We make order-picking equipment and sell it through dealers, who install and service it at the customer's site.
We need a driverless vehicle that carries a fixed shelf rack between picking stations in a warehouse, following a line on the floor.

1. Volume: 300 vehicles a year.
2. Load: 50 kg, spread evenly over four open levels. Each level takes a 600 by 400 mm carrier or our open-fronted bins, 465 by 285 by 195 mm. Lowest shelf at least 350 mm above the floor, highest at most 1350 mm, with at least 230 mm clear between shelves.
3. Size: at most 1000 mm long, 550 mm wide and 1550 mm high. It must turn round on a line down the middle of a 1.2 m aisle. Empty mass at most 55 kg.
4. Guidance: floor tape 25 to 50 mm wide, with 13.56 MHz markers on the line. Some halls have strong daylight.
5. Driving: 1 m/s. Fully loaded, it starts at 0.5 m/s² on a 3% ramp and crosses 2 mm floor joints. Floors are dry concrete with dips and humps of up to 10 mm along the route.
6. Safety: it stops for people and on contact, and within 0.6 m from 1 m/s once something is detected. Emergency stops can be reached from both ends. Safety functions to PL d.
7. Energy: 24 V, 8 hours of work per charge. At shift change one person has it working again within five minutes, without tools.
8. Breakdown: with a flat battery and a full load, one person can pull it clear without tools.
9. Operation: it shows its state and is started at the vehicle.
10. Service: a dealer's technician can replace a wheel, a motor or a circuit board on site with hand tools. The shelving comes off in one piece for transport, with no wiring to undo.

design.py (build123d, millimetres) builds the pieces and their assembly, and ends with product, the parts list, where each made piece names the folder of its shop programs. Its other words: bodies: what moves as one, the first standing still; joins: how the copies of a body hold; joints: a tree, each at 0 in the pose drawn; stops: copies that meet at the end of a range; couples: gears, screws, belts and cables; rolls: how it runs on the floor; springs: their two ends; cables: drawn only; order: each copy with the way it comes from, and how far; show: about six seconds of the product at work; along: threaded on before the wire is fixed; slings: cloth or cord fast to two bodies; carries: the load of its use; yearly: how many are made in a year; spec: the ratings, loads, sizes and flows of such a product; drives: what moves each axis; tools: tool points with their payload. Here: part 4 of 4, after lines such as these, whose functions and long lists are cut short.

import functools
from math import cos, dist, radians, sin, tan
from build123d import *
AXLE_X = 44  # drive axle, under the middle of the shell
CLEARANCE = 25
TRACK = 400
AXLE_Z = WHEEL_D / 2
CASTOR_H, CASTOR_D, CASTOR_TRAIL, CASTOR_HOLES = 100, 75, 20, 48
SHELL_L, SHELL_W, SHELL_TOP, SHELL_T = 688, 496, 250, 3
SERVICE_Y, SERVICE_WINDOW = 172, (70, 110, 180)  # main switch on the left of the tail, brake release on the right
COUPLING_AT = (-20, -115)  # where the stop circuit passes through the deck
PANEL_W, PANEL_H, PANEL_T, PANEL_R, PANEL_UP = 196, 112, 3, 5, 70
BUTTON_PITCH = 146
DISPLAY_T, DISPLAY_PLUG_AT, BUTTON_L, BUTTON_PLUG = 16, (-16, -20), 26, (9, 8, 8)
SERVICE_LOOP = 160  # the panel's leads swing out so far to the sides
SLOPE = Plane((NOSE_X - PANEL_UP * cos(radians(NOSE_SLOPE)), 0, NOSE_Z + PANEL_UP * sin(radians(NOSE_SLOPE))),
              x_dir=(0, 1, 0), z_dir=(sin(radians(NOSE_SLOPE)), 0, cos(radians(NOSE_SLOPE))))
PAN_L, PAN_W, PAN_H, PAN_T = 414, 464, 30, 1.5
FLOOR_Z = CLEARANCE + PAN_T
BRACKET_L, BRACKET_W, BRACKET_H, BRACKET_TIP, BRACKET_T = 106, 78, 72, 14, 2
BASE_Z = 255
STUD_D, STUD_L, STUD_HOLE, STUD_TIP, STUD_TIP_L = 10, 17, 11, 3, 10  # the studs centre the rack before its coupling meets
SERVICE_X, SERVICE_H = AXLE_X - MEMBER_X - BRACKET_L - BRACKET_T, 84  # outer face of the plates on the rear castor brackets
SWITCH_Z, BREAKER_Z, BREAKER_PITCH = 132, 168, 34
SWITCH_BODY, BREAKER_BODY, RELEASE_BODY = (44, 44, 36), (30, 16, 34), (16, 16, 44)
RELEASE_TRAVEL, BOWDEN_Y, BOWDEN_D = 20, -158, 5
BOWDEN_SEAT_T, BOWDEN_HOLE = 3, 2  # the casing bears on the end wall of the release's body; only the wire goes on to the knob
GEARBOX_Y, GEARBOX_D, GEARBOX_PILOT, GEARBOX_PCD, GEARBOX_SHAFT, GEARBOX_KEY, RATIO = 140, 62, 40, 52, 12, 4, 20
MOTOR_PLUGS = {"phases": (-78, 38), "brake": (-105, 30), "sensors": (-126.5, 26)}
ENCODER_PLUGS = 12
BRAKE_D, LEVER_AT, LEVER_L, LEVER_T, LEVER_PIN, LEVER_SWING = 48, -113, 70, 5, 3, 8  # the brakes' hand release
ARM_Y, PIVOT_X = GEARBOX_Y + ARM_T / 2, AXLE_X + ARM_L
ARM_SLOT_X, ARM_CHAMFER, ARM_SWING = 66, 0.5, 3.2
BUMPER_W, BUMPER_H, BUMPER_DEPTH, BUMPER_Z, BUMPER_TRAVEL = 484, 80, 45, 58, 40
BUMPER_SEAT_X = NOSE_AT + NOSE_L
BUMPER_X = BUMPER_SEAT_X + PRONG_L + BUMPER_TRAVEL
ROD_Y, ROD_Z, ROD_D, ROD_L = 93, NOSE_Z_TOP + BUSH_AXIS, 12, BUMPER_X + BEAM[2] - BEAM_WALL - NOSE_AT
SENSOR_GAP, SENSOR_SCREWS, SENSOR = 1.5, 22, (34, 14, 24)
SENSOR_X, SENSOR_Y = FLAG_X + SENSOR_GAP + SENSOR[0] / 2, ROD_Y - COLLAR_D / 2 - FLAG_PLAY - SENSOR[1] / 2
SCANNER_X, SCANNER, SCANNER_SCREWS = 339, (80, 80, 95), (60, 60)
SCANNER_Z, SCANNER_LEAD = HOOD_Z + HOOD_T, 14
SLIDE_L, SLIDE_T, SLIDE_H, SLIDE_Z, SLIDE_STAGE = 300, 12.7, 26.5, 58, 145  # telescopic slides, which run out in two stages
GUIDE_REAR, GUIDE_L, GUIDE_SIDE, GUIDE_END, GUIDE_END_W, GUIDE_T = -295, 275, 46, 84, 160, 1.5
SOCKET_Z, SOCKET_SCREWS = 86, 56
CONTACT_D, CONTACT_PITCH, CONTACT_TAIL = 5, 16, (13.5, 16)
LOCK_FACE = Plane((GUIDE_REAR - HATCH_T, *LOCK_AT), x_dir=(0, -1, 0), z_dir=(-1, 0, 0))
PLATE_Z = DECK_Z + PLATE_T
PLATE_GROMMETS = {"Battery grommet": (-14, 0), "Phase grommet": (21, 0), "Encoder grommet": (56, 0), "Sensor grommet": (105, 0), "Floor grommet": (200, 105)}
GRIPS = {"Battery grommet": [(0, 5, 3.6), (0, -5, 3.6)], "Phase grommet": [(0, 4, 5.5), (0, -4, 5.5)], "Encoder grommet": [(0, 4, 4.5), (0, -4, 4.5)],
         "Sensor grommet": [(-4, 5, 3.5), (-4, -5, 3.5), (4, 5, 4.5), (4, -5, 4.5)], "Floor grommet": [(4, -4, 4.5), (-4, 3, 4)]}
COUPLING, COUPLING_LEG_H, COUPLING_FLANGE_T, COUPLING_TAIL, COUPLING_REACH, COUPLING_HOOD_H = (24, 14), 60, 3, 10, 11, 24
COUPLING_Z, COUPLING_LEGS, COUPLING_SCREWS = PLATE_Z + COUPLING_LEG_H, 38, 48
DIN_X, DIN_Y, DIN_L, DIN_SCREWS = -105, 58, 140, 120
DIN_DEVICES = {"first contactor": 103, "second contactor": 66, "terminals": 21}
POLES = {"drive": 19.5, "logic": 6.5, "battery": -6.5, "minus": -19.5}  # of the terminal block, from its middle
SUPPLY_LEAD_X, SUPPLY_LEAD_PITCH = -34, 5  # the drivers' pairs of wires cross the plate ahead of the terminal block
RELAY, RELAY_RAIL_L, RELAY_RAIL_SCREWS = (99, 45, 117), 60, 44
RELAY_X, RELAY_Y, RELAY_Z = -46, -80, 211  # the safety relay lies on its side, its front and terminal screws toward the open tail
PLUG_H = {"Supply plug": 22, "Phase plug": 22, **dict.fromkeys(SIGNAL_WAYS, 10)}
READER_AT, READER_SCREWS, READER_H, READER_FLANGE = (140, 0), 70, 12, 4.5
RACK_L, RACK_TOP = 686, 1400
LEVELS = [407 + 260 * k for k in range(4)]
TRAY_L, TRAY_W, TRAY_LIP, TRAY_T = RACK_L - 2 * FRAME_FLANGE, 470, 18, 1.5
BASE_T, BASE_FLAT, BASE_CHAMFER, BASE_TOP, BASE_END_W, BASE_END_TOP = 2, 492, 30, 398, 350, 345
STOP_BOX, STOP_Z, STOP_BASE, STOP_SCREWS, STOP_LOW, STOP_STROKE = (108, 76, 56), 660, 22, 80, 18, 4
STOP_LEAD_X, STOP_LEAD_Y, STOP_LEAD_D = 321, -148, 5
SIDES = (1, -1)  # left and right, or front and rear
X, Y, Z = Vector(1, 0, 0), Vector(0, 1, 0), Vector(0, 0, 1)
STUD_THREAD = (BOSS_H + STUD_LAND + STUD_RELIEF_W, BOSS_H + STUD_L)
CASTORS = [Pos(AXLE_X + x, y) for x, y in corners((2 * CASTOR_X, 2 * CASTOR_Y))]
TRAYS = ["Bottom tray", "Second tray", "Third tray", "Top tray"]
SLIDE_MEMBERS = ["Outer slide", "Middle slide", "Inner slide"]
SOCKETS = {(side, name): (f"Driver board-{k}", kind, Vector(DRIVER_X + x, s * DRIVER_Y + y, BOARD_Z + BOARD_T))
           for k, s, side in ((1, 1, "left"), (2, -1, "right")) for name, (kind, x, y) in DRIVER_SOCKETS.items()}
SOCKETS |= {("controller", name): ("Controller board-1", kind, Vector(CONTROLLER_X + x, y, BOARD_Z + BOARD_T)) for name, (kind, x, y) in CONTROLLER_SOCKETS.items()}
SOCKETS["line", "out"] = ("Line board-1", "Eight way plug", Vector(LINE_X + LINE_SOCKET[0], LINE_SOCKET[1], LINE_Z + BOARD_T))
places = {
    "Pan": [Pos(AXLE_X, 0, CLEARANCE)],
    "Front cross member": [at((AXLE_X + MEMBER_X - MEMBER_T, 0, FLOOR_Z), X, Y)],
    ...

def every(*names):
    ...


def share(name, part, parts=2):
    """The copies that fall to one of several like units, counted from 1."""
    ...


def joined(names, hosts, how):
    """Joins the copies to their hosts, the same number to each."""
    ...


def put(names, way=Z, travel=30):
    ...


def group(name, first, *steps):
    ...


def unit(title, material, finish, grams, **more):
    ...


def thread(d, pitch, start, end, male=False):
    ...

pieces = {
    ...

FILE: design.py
    "Four way plug": unit("keyed header and plug XH, 4 poles, 3 A", "PA6", "white plastic", 0.8),
    "Five way plug": unit("keyed header and plug XH, 5 poles, 3 A", "PA6", "white plastic", 1),
    "Eight way plug": unit("keyed header and plug XH, 8 poles, 3 A", "PA6", "white plastic", 1.5),
    "Nine way plug": unit("keyed header and plug XH, 9 poles, 3 A", "PA6", "white plastic", 1.7),
    "Bin": unit("open-fronted storage bin 465 x 285 x 195", "PP", "#1f66dc plastic", 970, prop=True),
}

pieces["Rack boss"]["threads"] = [thread(STUD_D, 1.5, *[(0, 0, z) for z in STUD_THREAD], True)]

DRIVES = (("left", 1, 1), ("right", 2, -1))
CASTOR_NAMES = ("front left", "front right", "rear left", "rear right")
STOPS = (("front", 1, 1), ("rear", 2, -1))

bodies = {"chassis": ["Pan-1"],
          "bumper": every("Bumper beam", "Bumper foam", "Bellows", "Bumper rod", "Rod screw", "Collar", "Bumper flag", "Collar screw"),
          "runner": every("Middle slide"),
          "drawer": every("Drawer", "Inner slide", "Drawer screw", "Battery pack", "Battery strap", "Hatch", "Hatch screw", "Lock body")
          + ["Button nut-3", "Handle-3", *share("Handle nut", 3, 3)],
          "lock": every("Lock plug", "Lock cam", "Cam washer", "Cam screw"),
          "brake release": every("Release knob")}
joints = [
    {"name": "bumper", "type": "slide", "on": "chassis", "moves": "bumper", "at": [BUMPER_X, 0, BUMPER_Z], "axis": [-1, 0, 0], "range": [0, BUMPER_TRAVEL]},
    {"name": "runner", "type": "slide", "on": "chassis", "moves": "runner", "at": [GUIDE_REAR, 0, SLIDE_Z], "axis": [-1, 0, 0], "range": [0, SLIDE_STAGE], "after": {"lock": 90}},
    {"name": "drawer", "type": "slide", "on": "runner", "moves": "drawer", "at": [GUIDE_REAR, 0, SLIDE_Z], "axis": [-1, 0, 0], "range": [0, SLIDE_STAGE],
     "after": {"lock": 90, "runner": SLIDE_STAGE}},
    {"name": "lock", "type": "hinge", "on": "drawer", "moves": "lock", "at": list(LOCK_FACE.origin), "axis": list(LOCK_FACE.z_dir), "range": [0, 90]},
    {"name": "brake release", "type": "slide", "on": "chassis", "moves": "brake release", "at": [SERVICE_X, -SERVICE_Y, SWITCH_Z], "axis": [-1, 0, 0], "range": [0, RELEASE_TRAVEL],
     "holds_by": ["Release body-1", "Release knob-1"]},
]
BUILT_IN_STOPS = [("runner", ["Middle slide-1", "Outer slide-1"], SLIDE_STAGE), ("drawer", ["Inner slide-1", "Middle slide-1"], SLIDE_STAGE),
                  ("lock", ["Lock plug-1", "Lock body-1"], 90), ("brake release", ["Release knob-1", "Release body-1"], RELEASE_TRAVEL)]
stops = [{"joint": "bumper", "at": 0, "between": ["Collar-1", "Nose-1"]}, {"joint": "bumper", "at": BUMPER_TRAVEL, "between": ["Bumper beam-1", "Nose gusset-1"]},
         *[{"joint": joint, "at": end, "between": pair} for joint, pair, travel in BUILT_IN_STOPS for end in (0, travel)]]
springs = [{"copy": f"Bumper spring-{k}", "from": ["chassis", [BUMPER_SEAT_X, s * ROD_Y, ROD_Z]], "to": ["bumper", [BUMPER_X, s * ROD_Y, ROD_Z]]} for _, k, s in DRIVES]
couples, drives = [], []
for side, k, s in DRIVES:
    bodies[f"{side} arm"] = [copy for name in ("Arm", "Pivot sleeve", "Pivot bush", "Gearbox", "Motor stator", "Motor brake", "Motor encoder", "Bearing housing",
                                               "Gearbox screw", "Bearing outer ring", "Circlip", "Castor arm", "Arm screw", "Front castor screw")
                             for copy in share(name, k)] + [f"Castor plate-{k}"]
    bodies[f"{side} wheel"] = [copy for name in ("Wheel hub", "Tyre", "Axle", "Axle spacer", "Bearing inner ring", "Key", "Wheel washer",
                                                 "Wheel screw", "Gearbox output") for copy in share(name, k)]
    bodies[f"{side} rotor"], bodies[f"{side} brake lever"] = share("Motor rotor", k), share("Brake lever", k)
    joints += [
        {"name": f"{side} suspension", "type": "hinge", "on": "chassis", "moves": f"{side} arm", "at": [PIVOT_X, s * ARM_Y, AXLE_Z], "axis": [0, 1, 0],
         "range": [-ARM_SWING, ARM_SWING]},
        {"name": f"{side} brake lever", "type": "hinge", "on": f"{side} arm", "moves": f"{side} brake lever", "at": [AXLE_X, s * (GEARBOX_Y + LEVER_AT), AXLE_Z],
         "axis": [0, 0, -s], "range": [0, LEVER_SWING]},
        {"name": f"{side} wheel", "type": "hinge", "on": f"{side} arm", "moves": f"{side} wheel", "at": [AXLE_X, s * TRACK / 2, AXLE_Z], "axis": [0, 1, 0]},
        {"name": f"{side} rotor", "type": "hinge", "on": f"{side} arm", "moves": f"{side} rotor", "at": [AXLE_X, s * (GEARBOX_Y + MOTOR_PLUGS["phases"][0]), AXLE_Z],
         "axis": [0, 1, 0]}]
    stops += [{"joint": f"{side} suspension", "at": way * ARM_SWING, "between": [f"Arm-{k}", f"{buffer}-{k}"]} for way, buffer in ((1, "Bump stop"), (-1, "Rebound stop"))]
    stops += [{"joint": f"{side} brake lever", "at": end, "between": [f"Brake lever-{k}", f"Motor brake-{k}"]} for end in (0, LEVER_SWING)]
    couples.append({"follows": f"{side} brake lever", "drive": "brake release", "ratio": LEVER_SWING / RELEASE_TRAVEL, "cable": True})
    couples.append({"follows": f"{side} rotor", "drive": f"{side} wheel", "ratio": RATIO, "between": [f"Motor rotor-{k}", f"Gearbox output-{k}"], "unit": True})
    # 0.32 N m x 20 x 0.85; the driver limits the peak to 10 A, and the safety relay the speed to 1 m/s
    drives.append({"joint": f"{side} wheel", "by": [f"Motor stator-{k}", f"Motor rotor-{k}"], "rated": 5.4, "peak": 10, "speed": 760, "brake": True})
for k, (name, castor, host) in enumerate(zip(CASTOR_NAMES, CASTORS, ("left arm", "right arm", "chassis", "chassis")), 1):
    x, y, _ = castor.position
    bodies[f"{name} fork"], bodies[f"{name} roller"] = [f"Castor fork-{k}"], [f"Castor wheel-{k}"]
    joints += [{"name": f"{name} swivel", "type": "hinge", "on": host, "moves": f"{name} fork", "at": [x, y, CASTOR_H - 10], "axis": [0, 0, 1]},
               {"name": f"{name} roller", "type": "hinge", "on": f"{name} fork", "moves": f"{name} roller", "at": [x - CASTOR_TRAIL, y, CASTOR_D / 2], "axis": [0, 1, 0]}]
for end, k, s in STOPS:
    bodies[f"{end} stop"] = [f"Stop head-{k}"]
    joints.append({"name": f"{end} stop", "type": "slide", "on": "chassis", "moves": f"{end} stop", "at": [s * (RACK_L / 2 + STOP_BOX[2]), 0, STOP_Z],
                   "axis": [-s, 0, 0], "range": [0, STOP_STROKE]})
    stops += [{"joint": f"{end} stop", "at": 0, "between": [f"Stop head-{k}", f"Stop lid-{k}"]},
              {"joint": f"{end} stop", "at": STOP_STROKE, "between": [f"Stop head-{k}", f"Stop collar-{k}"]}]

MEMBERS = every("Front cross member", "Rear cross member")
RACK_HOSTS = [f"{name}-1" for name in TRAYS for _ in SIDES]
joins = [
    # MIG stitch welds
    *joined(MEMBERS + every("Battery guide", "Post", "Cradle"), ["Pan-1"], "weld"), ["Battery guide-1", "Rear cross member-1", "weld"],
    *joined(every("Post"), MEMBERS, "weld"), *joined(every("Castor bracket"), MEMBERS[1:], "weld"),
    *joined(every("Cradle"), share("Post", 1), "weld"), *joined(every("Cradle"), MEMBERS[:1], "weld"),
    *joined(every("Post"), every("Rail") * 2, "weld"), *joined(every("Rack boss"), every("Rail") * 2, "weld"),
    *joined(every("Switch plate", "Release plate"), every("Castor bracket"), "weld"), *joined(every("Nose gusset"), ["Nose-1"], "weld"),

    *joined(every("Castor nut"), every("Castor bracket"), "press"),
    *joined(every("Nose nut"), MEMBERS[:1], "press"), *joined(every("Plate nut"), MEMBERS, "press"),
    *joined(every("Line nut", "Carrier nut", "Antistatic nut"), ["Pan-1"], "press"), *joined(every("Rivet nut"), every("Rail"), "crimp"),
    *joined(every("Standoff", "Bracket nut") + share("DIN nut", 1), ["Electronics plate-1"], "press"), *joined(share("DIN nut", 2), ["Relay bracket-1"], "press"),
    *joined(every("Base nut", "Coupling nut"), ["Rack base-1"], "press"),
    *joined(every("Frame nut"), every("End frame"), "press"), *joined(every("Handle nut"), every("End frame", "Battery strap"), "press"),

    *joined(every("Pivot sleeve"), every("Arm"), "press"), *joined(every("Pivot bush"), every("Pivot sleeve"), "press"),
    *joined(every("Bearing inner ring"), every("Axle"), "press"),
    *joined(every("Pivot clip"), every("Pivot pin"), "snap"), *joined(every("Circlip"), every("Bearing housing"), "snap"),
    *joined(every("Tyre"), every("Wheel hub"), "overmould"),  # bonded by a primer on the rim
    *joined(every("Rebound stop"), every("Guide bolt"), "press"), *joined(every("Bump stop"), every("Guide bolt"), "press"),

    ["Bumper foam-1", "Bumper beam-1", "glue"], ["Bellows-1", "Bumper beam-1", "glue"], ["Bellows-1", "Bumper foam-1", "glue"],
    ["Bellows-1", "Shell-1", "glue"],  # self-adhesive hook-and-loop tape, which opens when the shell is taken off
    ["Display-1", "Front panel-1", "glue"], *joined(every("Panel nut"), ["Shell-1"], "glue"), *joined(every("Lead clip"), every("End frame"), "glue"),
    *joined(every("Edge strip"), ["Rack base-1"], "glue"), ["Label clip-1", "Second tray-1", "clamp"],
    *joined(every("Contactor", "Terminal block") + share("End bracket", 1), ["DIN rail-1"], "snap"),
    *joined(every("Safety relay") + share("End bracket", 2), ["Relay rail-1"], "snap"),
    *joined(every("Line emitter", "Line detector"), ["Line board-1"], "solder"),
    *[join for name in PLUG_H for join in joined(every(name), [board for board, kind, _ in SOCKETS.values() if kind == name], "solder")],
    *joined(every("Bin"), every(*TRAYS[2:]), "rests"), ["Battery pack-1", "Drawer-1", "rests"],
]


def plugs_on(board):
    return [copy for name in PLUG_H for copy, host in zip(every(name), [b for b, kind, _ in SOCKETS.values() if kind == name]) if host == board]


def castor_step(k):
    return put([f"Castor {part}-{k}" for part in ("plate", "fork", "wheel")], -Z, 100)


def drive_steps(side, k, s):
    out, inward = s * Y, -s * Y
    one = lambda name: share(name, k)
    bearings = list(zip(one("Bearing outer ring"), one("Bearing inner ring")))
    return [
        group(f"{side} shaft", f"Axle-{k}", put(list(bearings[0]), out, 55), put(one("Axle spacer")[:1], out, 45), put(list(bearings[1]), out, 35)),
        group(f"{side} hub", f"Bearing housing-{k}", put([f"@{side} shaft"], out, 65), put(one("Circlip"), out, 30), put(one("Axle spacer")[1:], out, 30), put(one("Key"), Z, 10)),
        group(f"{side} tyred wheel", f"Wheel hub-{k}", {"put": one("Tyre"), "in_place": "poured"}),  # injection moulded round the hub
        group(f"{side} swing arm", f"Arm-{k}", put(one("Pivot sleeve"), inward, 50), put(one("Pivot bush")[:1], Y, 15), put(one("Pivot bush")[1:], -Y, 15),
              put([f"@{side} hub"], out, 30),
              put([copy for name in ("Gearbox", "Gearbox output", "Motor stator", "Motor rotor", "Motor brake", "Brake lever", "Motor encoder") for copy in one(name)], inward, 30),
              put(one("Gearbox screw"), out, 45), put([f"@{side} tyred wheel"], out, 45), put(one("Wheel washer"), out, 10), put(one("Wheel screw"), out, 20)),
        put(one("Guide bolt"), -Z, 95), put(one("Guide nut"), Z, 85), put(one("Rebound stop"), Z, 80),
        {"put": [f"@{side} swing arm"], "path": [[0, 0, CLEARANCE + PAN_H + 1], [0, s * 260, 0]]}, put(one("Pivot pin"), out, 110), put(one("Pivot clip"), Z, 25),
        put(one("Bump stop"), Z, 30), put(one("Guide washer"), Z, 20), put(one("Guide locknut"), Z, 20),
        put(one("Castor arm"), X, 95), put(one("Arm screw"), Z, 40), castor_step(k), put(one("Front castor screw"), -Z, 100)]


def frame_group(end, k, s):
    out = s * X
    return group(f"{end} frame", f"End frame-{k}", put(share("Frame nut", k), out, 10),
                 put(share("Handle nut", k, 3), -out, 10), put([f"Handle-{k}"], out, 10), put(share("Handle screw", k), out, 50),
                 put([f"{name}-{k}" for name in ("Stop base", "Stop lid", "Stop collar", "Stop head")], out, 15), put(share("Stop screw", k), -out, 15),
                 put(share("Lead clip", k), -out, 10))


def screwed_to_frames(host):
    """Its screws go in from the middle of the rack, into the uprights' returns."""
    return [put([copy for copy, owner in zip(share("Frame screw", k), RACK_HOSTS) if owner == host], -s * X, 15) for _, k, s in STOPS]


# For service the rack lifts off whole once its four nuts are drawn through the bottom tray; the shell follows after its screws and the panel.
# The panel lifts 200 on its leads' loops, and is unplugged at its back. A drive unit lifts out beside the electrics once its castor arm and pin are drawn.
# The battery, the breakers and the brake release are reached from outside.
order = [
    {"put": ["Pan-1"]}, put(["Battery guide-1"]), put(MEMBERS, Z, 80), put(every("Post"), Z, 160),
    {"put": every("Cradle"), "path": [[-30, 0, 0], [0, 0, 80]]}, put(every("Castor bracket"), -X), put(every("Switch plate", "Release plate"), -X), put(every("Rail")), put(every("Rack boss")),
    put(every("Castor nut", "Antistatic nut", "Carrier nut"), Z, 10), put(every("Plate nut", "Line nut"), -Z, 8), put(every("Nose nut"), -X, 10),
    put(every("Rivet nut"), Z, 20), put(every("Battery socket", "Socket contact"), X, 15), put(every("Socket screw"), -X, 15),

    group("strap", "Battery strap-1", put(share("Handle nut", 3, 3), X, 10)),
    group("battery", "Drawer-1", *[step for _, k, s in DRIVES for step in (put([f"{name}-{k}" for name in SLIDE_MEMBERS], s * Y, 15), put(share("Drawer screw", k), -s * Y, 10))],
          put(["@strap"], X, 10), put(["Hatch-1"], -X, 10), put(["Handle-3"], -X, 10), put(every("Hatch screw"), -X, 50),
          put(["Lock body-1", "Lock plug-1"], -X, 25), *[put([copy], X, 20) for copy in ("Button nut-3", "Lock cam-1", "Cam washer-1", "Cam screw-1")],
          put(["Battery pack-1"], Z, 110)),
    put(["@battery"], -X, 320), put(["Lock keeper-1"], -Y, 15), put(every("Slide screw")[:3], Y, 10), put(every("Slide screw")[3:] + every("Keeper screw"), -Y, 20),

    castor_step(3), castor_step(4), put(every("Castor screw"), -Z, 100),
    put(["Antistatic strap-1"], -Z, 10), put(["Antistatic screw-1"], -Z, 15),
    {"put": ["Main switch-1"], "path": [[30, 0, 0], [0, 0, 60], [0, 100, 0]]}, {"put": every("Drive breaker", "Logic breaker"), "path": [[20, 0, 0], [0, 120, 0]]},
    put(every("Switch nut", "Breaker nut"), -X, 30), put(every("Release body", "Release knob"), -X, 55),
    {"put": ["Button nut-4"], "path": [[48, 0, 0], [0, 0, 50], [0, -100, 0]]}, put(["Release grommet-1"], -X, 10),
    group("line sensor", "Line board-1", put(every("Line emitter", "Line detector"), -Z, 10), put(plugs_on("Line board-1"), Z, 10)),
    put(["Line shroud-1"], Z, 20), put(["@line sensor"], Z, 15), put(every("Line screw"), Z, 15),
    group("reader unit", "Reader carrier-1", put(["Marker reader-1"], Z, 10), put(every("Reader screw"), -Z, 20), put(every("Reader nut"), Z, 15)),
    put(["@reader unit"], -Z, 20), put(every("Carrier screw"), -Z, 15),

    group("bumper bar", "Bumper beam-1", put(every("Bumper rod"), -X, 20), put(every("Rod screw"), X, 15), put(["Bumper foam-1"], X, 25),
          put(every("Bumper spring"), -X, 200), put(["Bellows-1"], -X, 200)),
    group("nose", "Nose-1", put(every("Nose gusset"), Z, 140), put(every("Rod bush"), Z, 40), put(every("Bush screw"), -Z, 15),
          put(["@bumper bar"], X, 200), put(every("Collar"), -X, 10), put(every("Bumper flag"), -X, 10), put(every("Collar screw"), -X, 55)),
    put(["@nose"], X, 60), put(every("Nose screw"), X, 15), put(every("Bumper switch"), Z, 35), put(every("Switch screw"), -Z, 12),
    group("scanner unit", "Scanner hood-1", put(["Hood grommet-1"], -X, 10), put(share("Hood screw", 1), Z, 15), put(every("Hood spacer"), -Z, 15),
          put(["Scanner-1"], X, 90), put(every("Scanner screw"), -Z, 15)),
    put(["@scanner unit"], Z, 60), put(share("Hood screw", 2), -Z, 15),

    *[group(board.lower(), board, put(plugs_on(board), Z, 10)) for board in every("Driver board", "Controller board")],
    group("relay mount", "Relay bracket-1", put(share("DIN nut", 2), X, 10), put(["Relay rail-1"], -X, 10), put(share("DIN screw", 2), -X, 15)),
    group("electrics", "Electronics plate-1", put(every("Standoff", "Bracket nut") + share("DIN nut", 1), -Z, 15), put(every(*PLATE_GROMMETS), Z, 10),
          put(["@relay mount"], Z, 10), put(every("Bracket screw"), Z, 15),
          put(["DIN rail-1"], Z, 10), put(share("DIN screw", 1), Z, 15), put(every("Contactor", "Terminal block"), Z, 15), put(share("End bracket", 1), Z, 15),
          put(every("Coupling spacer"), Z, 10), put(share("Spacer screw", 2), -Z, 15), put(["Coupling socket-1"], Z, 15), put(share("Spacer screw", 1), Z, 40),
          put([f"@{board.lower()}" for board in every("Driver board", "Controller board")], Z, 15), put(every("Board screw"), Z, 12)),
    put(["@electrics"], Z, 100), put(every("Plate screw"), Z, 15),
    put(["Safety relay-1"], -X, 15), put(share("End bracket", 2), -X, 6),
    *drive_steps(*DRIVES[0]), *drive_steps(*DRIVES[1]),

    group("panel", "Front panel-1", put(["Display-1"], -SLOPE.z_dir, 10), put(every("Start button", "Status lamp"), SLOPE.z_dir, 30),
          put(every("Button nut")[:2], -SLOPE.z_dir, 30)),
    group("cover", "Shell-1", put(every("Panel nut"), -SLOPE.z_dir, 12)),
    put(["@cover"], Z, 270), put(every("Shell washer"), Z, 10), put(every("Shell screw"), Z, 15),
    put(["@panel"], SLOPE.z_dir, 35), put(every("Panel screw"), SLOPE.z_dir, 15),

    group("base", "Rack base-1", *[put(share("Base nut", k), -s * X, 10) for _, k, s in STOPS],
          put(every("Coupling nut"), -Z, 10), put(["Coupling plug-1"], Z, 10), put(every("Coupling screw"), Z, 35),
          put(every("Edge strip"), Z, 20), put(["Blanking plug-1"], -Y, 10)),
    *[frame_group(*end) for end in STOPS],
    group("rack", "@base", *[step for end, k, s in STOPS for step in (put([f"@{end} frame"], s * X, 80), put(share("Base screw", k), s * X, 15))],
          put(every("Rack girder"), Z, 150), *[put(share("Foot screw", k), -s * X, 15) for _, k, s in STOPS],
          *[step for tray_copy in every(*TRAYS) for step in (put([tray_copy], -Y, TRAY_W), *screwed_to_frames(tray_copy))],
          put(["Label clip-1"], Z, 25), put(["Tray plug-1"], X, 10)),
    put(["@rack"], Z, 40),
    *[{"put": every("Rack nut")[k::2], "path": [[0, 0, 200], [0, s * 120, 0]]} for k, s in enumerate(SIDES)],
    put(every("Access plug"), Z, 10),

    {"put": every("Bin"), "path": [[0, 0, 25], [0, -480, 0]]},
]


def lead(d, colour, *route, starts_on="chassis", ends_on="chassis", bend_r=3.2):
    """A cable along straight runs between the corners of its route, bent at a radius of so many diameters."""
    route = [Vector(point) for point in route]
    ways = [(b - a).normalized() for a, b in zip(route, route[1:])]
    through = [(route[0], ways[0])]
    for corner, before, after in zip(route[1:], ways, ways[1:]):
        reach = bend_r * d * tan(radians(before.get_angle(after)) / 2)
        through += [(corner - before * reach, before), (corner + after * reach, after)]
    through.append((route[-1], ways[-1]))
    hosts = [starts_on, *["chassis"] * (len(through) - 2), ends_on]
    return {"d": d, "finish": f"{colour} rubber", "through": [[host, list(point), list(way)] for host, (point, way) in zip(hosts, through)]}


def plug(board, name):
    _, kind, foot = SOCKETS[board, name]
    return foot + PLUG_H[kind] * Z


def into(board, name, z, core=0):
    """The last two corners of a lead that comes over a socket at the height z and drops into its plug."""
    top = plug(board, name) + core * Y
    return [(top.X, top.Y, z), top]


def terminal(device, end, y=0, z=20):
    """A terminal on the front (1) or rear (-1) face of a device on the rail."""
    return Vector(DIN_X + end * 45, DIN_DEVICES[device] + y, PLATE_Z + z)


def pole(name, end, z=20, y=0):
    return terminal("terminals", end, POLES[name] + y, z)


def from_relay(s, x, z, out):
    """The first two corners of a lead that leaves a terminal on the left (1) or right (-1) of the safety relay's front."""
    return [Vector(x, RELAY_Y + s * (RELAY[0] / 2 + way), z) for way in (0, out)]


def behind(name, body, y, z=0):
    """A terminal on the back of a unit in one of the service plates."""
    return (places[name][0] * Pos(-y, z, -BRACKET_T - body[2])).position


def link(a, b, x):
    """A wire that leaves a terminal, crosses at x and enters another."""
    return [a, (x, a.Y, a.Z), (x, b.Y, b.Z), b]


def hole(name, grip, *heights):
    (x, y), (dx, dy, _) = PLATE_GROMMETS[name], GRIPS[name][grip]
    return [(x + dx, y + dy, z) for z in heights]


def battery_lead(colour, s, end):
    start = Vector(GUIDE_REAR + GUIDE_L + CONTACT_TAIL[0], s * CONTACT_PITCH / 2, SOCKET_Z + CONTACT_TAIL[1])
    return lead(3.6, colour, start, start + 20 * Z, *hole("Battery grommet", SIDES.index(s), 160, end.Z), end + 12 * X, end)


def tail_lead(d, colour, start, end, x):
    """From the rear face of a device on the plate, across at x and down to a unit in a service plate."""
    return lead(d, colour, start, (x, start.Y, start.Z), (x, end.Y, start.Z), (x, end.Y, end.Z), end)


def supply_leads(side, s, z):
    """Plus and minus side by side, each from its pole of the distribution block to its pin of a driver's plug."""
    def wire(colour, name, core):
        start, x = pole(name, 1, z), SUPPLY_LEAD_X - s * core
        y = plug(side, "supply").Y + core
        return lead(3.6, colour, start, (x, start.Y, start.Z), (x, y, start.Z), *into(side, "supply", start.Z, core))

    return [wire("red", "drive", SUPPLY_LEAD_PITCH / 2), wire("black", "minus", -SUPPLY_LEAD_PITCH / 2)]


def release_cables():
    """The casing stands between the release's body and the right brake's lever; the wire runs from the knob through both to pull the left lever."""
    start, tip = behind("Release body", RELEASE_BODY, 0), Vector(AXLE_X + LEVER_L, -(GEARBOX_Y + LEVER_AT + LEVER_T / 2), AXLE_Z)
    casing = lead(BOWDEN_D, "black", start, start + 12 * X, (start.X + 40, BOWDEN_Y, start.Z), (-110, BOWDEN_Y, start.Z), (-30, -122, 140), (tip.X, -122, 132), tip - 25 * Y, tip,
                  ends_on="right brake lever", bend_r=7)
    knob, lever = ["brake release", list(start - BOWDEN_SEAT_T * X), list(X)], ["left brake lever", [tip.X, -tip.Y, tip.Z], list(Y)]
    return [casing, {"d": 1.6, "finish": "steel", "through": [knob, *casing["through"], lever]}]


def motor_leads(side, s):
    phases, brake, encoder = (Vector(AXLE_X, s * (GEARBOX_Y + out), AXLE_Z + reach) for out, reach in MOTOR_PLUGS.values())
    sensors, speed = (encoder + way * ENCODER_PLUGS / 2 * X for way in SIDES)
    arm, grip, over = {"starts_on": f"{side} arm"}, SIDES.index(s), 226 - 10 * s  # the lead to the farther plug lies higher
    to_relay = from_relay(1, -140, 199 + 3 * s, 16)[::-1]
    return [lead(5.5, "black", phases, (phases.X, phases.Y, 146), *hole("Phase grommet", grip, 140, 233), *into(side, "phases", 233), **arm),
            lead(3.5, "grey", brake, (brake.X, brake.Y, 150), *hole("Sensor grommet", grip, 145, 226), *into(side, "brake", 226), **arm),
            lead(4.5, "grey", sensors, (sensors.X, sensors.Y, 124), *hole("Sensor grommet", 2 + grip, 119, over), *into(side, "sensors", over), **arm),
            lead(4.5, "yellow", speed, (speed.X, speed.Y, 138), *hole("Encoder grommet", grip, 156, to_relay[0].Z), (34, to_relay[0].Y, to_relay[0].Z), *to_relay, **arm)]


def stop_lead(s):
    z, end = STOP_Z - STOP_LOW, Vector(COUPLING_AT[0] + s * 5, COUPLING_AT[1], BASE_Z + BASE_T + COUPLING_HOOD_H)
    return lead(STOP_LEAD_D, "black", (s * (RACK_L / 2 - 5), 0, z), (s * STOP_LEAD_X, 0, z), (s * STOP_LEAD_X, STOP_LEAD_Y, z), (s * STOP_LEAD_X, STOP_LEAD_Y, 330),
                end + 35 * Z, end)


def coupling_lead(z):
    end, turn = from_relay(-1, -140, z, 19)
    return lead(5.5, "black", (*COUPLING_AT, COUPLING_Z - COUPLING_TAIL), (*COUPLING_AT, z), (RELAY_X - 4, turn.Y, z), turn, end)


def coil_lead(contactor, z, x):
    end = terminal(contactor, -1, 0, z)
    return lead(4, "grey", *from_relay(1, -150, end.Z, 9), (x, -6, end.Z), (x, end.Y, end.Z), end)


def release_lead(z, x):
    (start, turn), end = from_relay(-1, -150, z, 11), behind("Release body", RELEASE_BODY, 0, 6)
    return lead(3, "grey", start, turn, (x, turn.Y, z), (x, end.Y, z), (x, end.Y, end.Z), end)


def bumper_lead(side, s):
    """Up from the switch, through the front cross member's window and over the edge of the plate."""
    x, y = SENSOR_X - 6, plug("controller", f"{side} bumper").Y
    return lead(3.5, "yellow", (x, s * SENSOR_Y, FLOOR_Z + SENSOR[2]), (x, s * SENSOR_Y, 75), (x, y, 110), (276, y, 110), (276, y, 212), *into("controller", f"{side} bumper", 212))


def panel_lead(d, spot, depth, name, y, x, z):
    """From the plug on the panel's back out to y, and home along x and z: the service loop."""
    start = (SLOPE * Pos(*spot, -depth)).position
    low = start - SLOPE.z_dir * 15
    return lead(d, "grey", start, low, (low.X, y, low.Z), (x, y, z), (x, plug("controller", name).Y, z), *into("controller", name, z))


# Supply rails, all from the 25.6 V 30 Ah pack (768 Wh; 9 h at the 65 W of loaded driving, to 80% depth) through its 30 A fuse, the 50 A socket and the main switch:
#   drive rail 24 V, 20 A breaker: two contactors in series, the distribution block, then 2 x 2.5 mm2 to each driver's 16 A plug.
#     Each driver precharges its link through 1 kilohm, and burns what the motor returns in a chopper that cuts in at 30 V;
#   logic rail 24 V, 3 A breaker: controller board, and from it safety relay, scanner, bumper sensors, display and the drivers' logic;
#   brake supplies 24 V 0.25 A: one safe output of the safety relay each, which neither the drive rail nor a motor can feed;
#   5 V 1 A from the controller's converter: its processor, line board and marker reader; 12 V and 5 V are made on each driver.
# Each motor: three phases (10 A peak) from its driver's bridges, Hall sensors and 500 line encoder on the eight way plug. Its brake lies between
#   the brake supply and the driver's own switch. The drivers take their orders over CAN on the bus leads; their safety leads bring the brake supply.
#   Its sin/cos safety encoder has a screened lead straight to the safety relay, which feeds it and shares no copper with a driver. The relay watches
#   both pairs' amplitude, at rest too, so a dead encoder or an open or shorted core trips it.
# Inputs of the safety relay: both emergency stops, through the rack's coupling; scanner and bumper sensors, through the controller's copper
#   and the relay lead; the start button, on the reset lead; the contact of the brake release; the contactors' mirror contacts, in their coil leads.
# On any of them, above 1 m/s, or if the vehicle backs (it only runs forward, and turns on the spot at a creep), the relay drops both contactors
#   and both brake supplies, whatever the processors do. It closes again only if both mirror contacts have closed, and after a stop,
#   the bumper or the release only as the start button is let go. On the reset lead it tells the controller so, and picks the scanner's field by speed.
#   The scanner guards the full speed; the bumper stops the loaded vehicle within its stroke from 0.3 m/s, to which the relay holds it in the shortest field.
# The knob in the tail opens both brakes by cable, with or without a battery, so that the vehicle can be pulled clear by its handles.
# Line board, marker reader, display, start button and lamp each have a lead to a socket of the controller; the panel's three are plugged there
#   before the shell goes on, and at the panel's back after it. There is no fan.
cables = [
    battery_lead("red", 1, pole("battery", 1)), battery_lead("black", -1, pole("minus", 1)),
    tail_lead(3.6, "red", pole("battery", -1), behind("Main switch", SWITCH_BODY, -12), -192),
    lead(3.6, "red", *link(behind("Main switch", SWITCH_BODY, 10), behind("Drive breaker", BREAKER_BODY, -7), -210)),
    tail_lead(3.6, "red", terminal("first contactor", -1, 0, 28), behind("Drive breaker", BREAKER_BODY, 7), -202),
    lead(3.6, "red", *link(terminal("first contactor", 1, 0, 30), terminal("second contactor", 1, 0, 30), -44)),
    lead(3.6, "red", *link(terminal("second contactor", -1), pole("drive", -1), -168)),
    lead(2.4, "red", *link(behind("Main switch", SWITCH_BODY, 0, 12), behind("Logic breaker", BREAKER_BODY, 10), -214)),
    tail_lead(2.4, "red", pole("logic", -1, 34), behind("Logic breaker", BREAKER_BODY, -7), -212),
    coil_lead("first contactor", 50, -178), coil_lead("second contactor", 42, -170),
    *supply_leads("left", 1, 52), *supply_leads("right", -1, 47),
    lead(2.4, "red", pole("logic", 1, 42), *into("controller", "supply", 220, 2.5)),
    lead(2.4, "black", pole("minus", 1, 42), (-46, 2, 220), (-46, 21.5, 220), *into("controller", "supply", 220, -2.5)),
    lead(5, "grey", *from_relay(1, -140, 220, 18), *into("controller", "relay", 220)),
    lead(4, "grey", *(way := from_relay(1, -140, 214, 16)), (125, way[1].Y, 214), *into("controller", "reset", 214)),
    lead(3, "grey", *(way := from_relay(1, -140, 208, 16)), (-4, way[1].Y, 208), (-4, plug("left", "safety").Y, 208), *into("left", "safety", 208)),
    lead(3, "grey", *(way := from_relay(1, -130, 208, 10)), (-30, way[1].Y, 208), (-10, plug("right", "safety").Y, 208), *into("right", "safety", 208)),
    release_lead(212, -200), *release_cables(),
    *[cable for side, _, s in DRIVES for cable in motor_leads(side, s)],
    *[lead(4, "grey", *reversed(into(side, "bus", 214)), *into("controller", f"{side} bus", 214)) for side, _, _ in DRIVES],
    stop_lead(1), stop_lead(-1), coupling_lead(205),
    lead(4.5, "grey", *reversed(into("line", "out", 125)), *hole("Floor grommet", 0, 140, 216), *into("controller", "line", 216)),
    lead(4, "grey", (*READER_AT, CLEARANCE + READER_H), (*READER_AT, 110), *hole("Floor grommet", 1, 140, 226), *into("controller", "reader", 226)),
    *[bumper_lead(side, s) for side, _, s in DRIVES],
    lead(5, "black", (SCANNER_X - SCANNER[0] / 2, 0, SCANNER_Z + SCANNER_LEAD), (276, 0, SCANNER_Z + SCANNER_LEAD), (276, 10, 218), *into("controller", "scanner", 218)),
    panel_lead(3.5, DISPLAY_PLUG_AT, DISPLAY_T + PLUG_H["Four way plug"], "display", -SERVICE_LOOP - 12, 257, 234),
    *[panel_lead(4, (s * BUTTON_PITCH / 2, 0), BUTTON_L + BUTTON_PLUG[2] - PANEL_T, name, s * SERVICE_LOOP, 262, 224) for s, name in zip(SIDES, ("start", "lamp"))],
]

PAYLOAD = 50
product = {
    "name": "Line-guided shelf carrier",
    "yearly": 300,
    "pieces": pieces, "bodies": bodies, "joins": joins, "joints": joints, "stops": stops, "couples": couples, "springs": springs,
    "slings": [["Bellows-1", "chassis", "bumper"]], "drives": drives, "cables": cables, "order": order,
    "rolls": {"along": [1, 0, 0], "driven_by": "left wheel",
              "wheels": [[f"{side} wheel", f"Tyre-{k}"] for side, k, _ in DRIVES] + [[f"{name} roller", f"Castor wheel-{k}"] for k, name in enumerate(CASTOR_NAMES, 1)]},
    "tools": [{"on": "Second tray-1", "at": [0, 0, LEVELS[1] + TRAY_T], "payload_kg": PAYLOAD}],  # it is spread over the four trays
    "carries": [{"on": [copy], "newtons": PAYLOAD * 9.81 / len(TRAYS)} for copy in every(*TRAYS)],
    "show": [{"move": {"left wheel": 720}, "seconds": 2.4, "steady": True},
             {"move": {"left wheel": 750, "bumper": BUMPER_TRAVEL}, "seconds": 0.4},
             {"move": {"front stop": STOP_STROKE, "brake release": RELEASE_TRAVEL}, "seconds": 0.5},
             {"move": {"left wheel": 660, "bumper": 0, **{f"{name} swivel": 180 for name in CASTOR_NAMES}}, "seconds": 1.1},
             {"move": {"brake release": 0, "lock": 90}, "seconds": 0.5},
             {"move": {"runner": SLIDE_STAGE, "drawer": SLIDE_STAGE}, "seconds": 1.3}],
    "spec": {"grams": 44000, "size": [None, SHELL_W, RACK_TOP], "volts": 24, "watts": 65, "run_hours": 8},
}
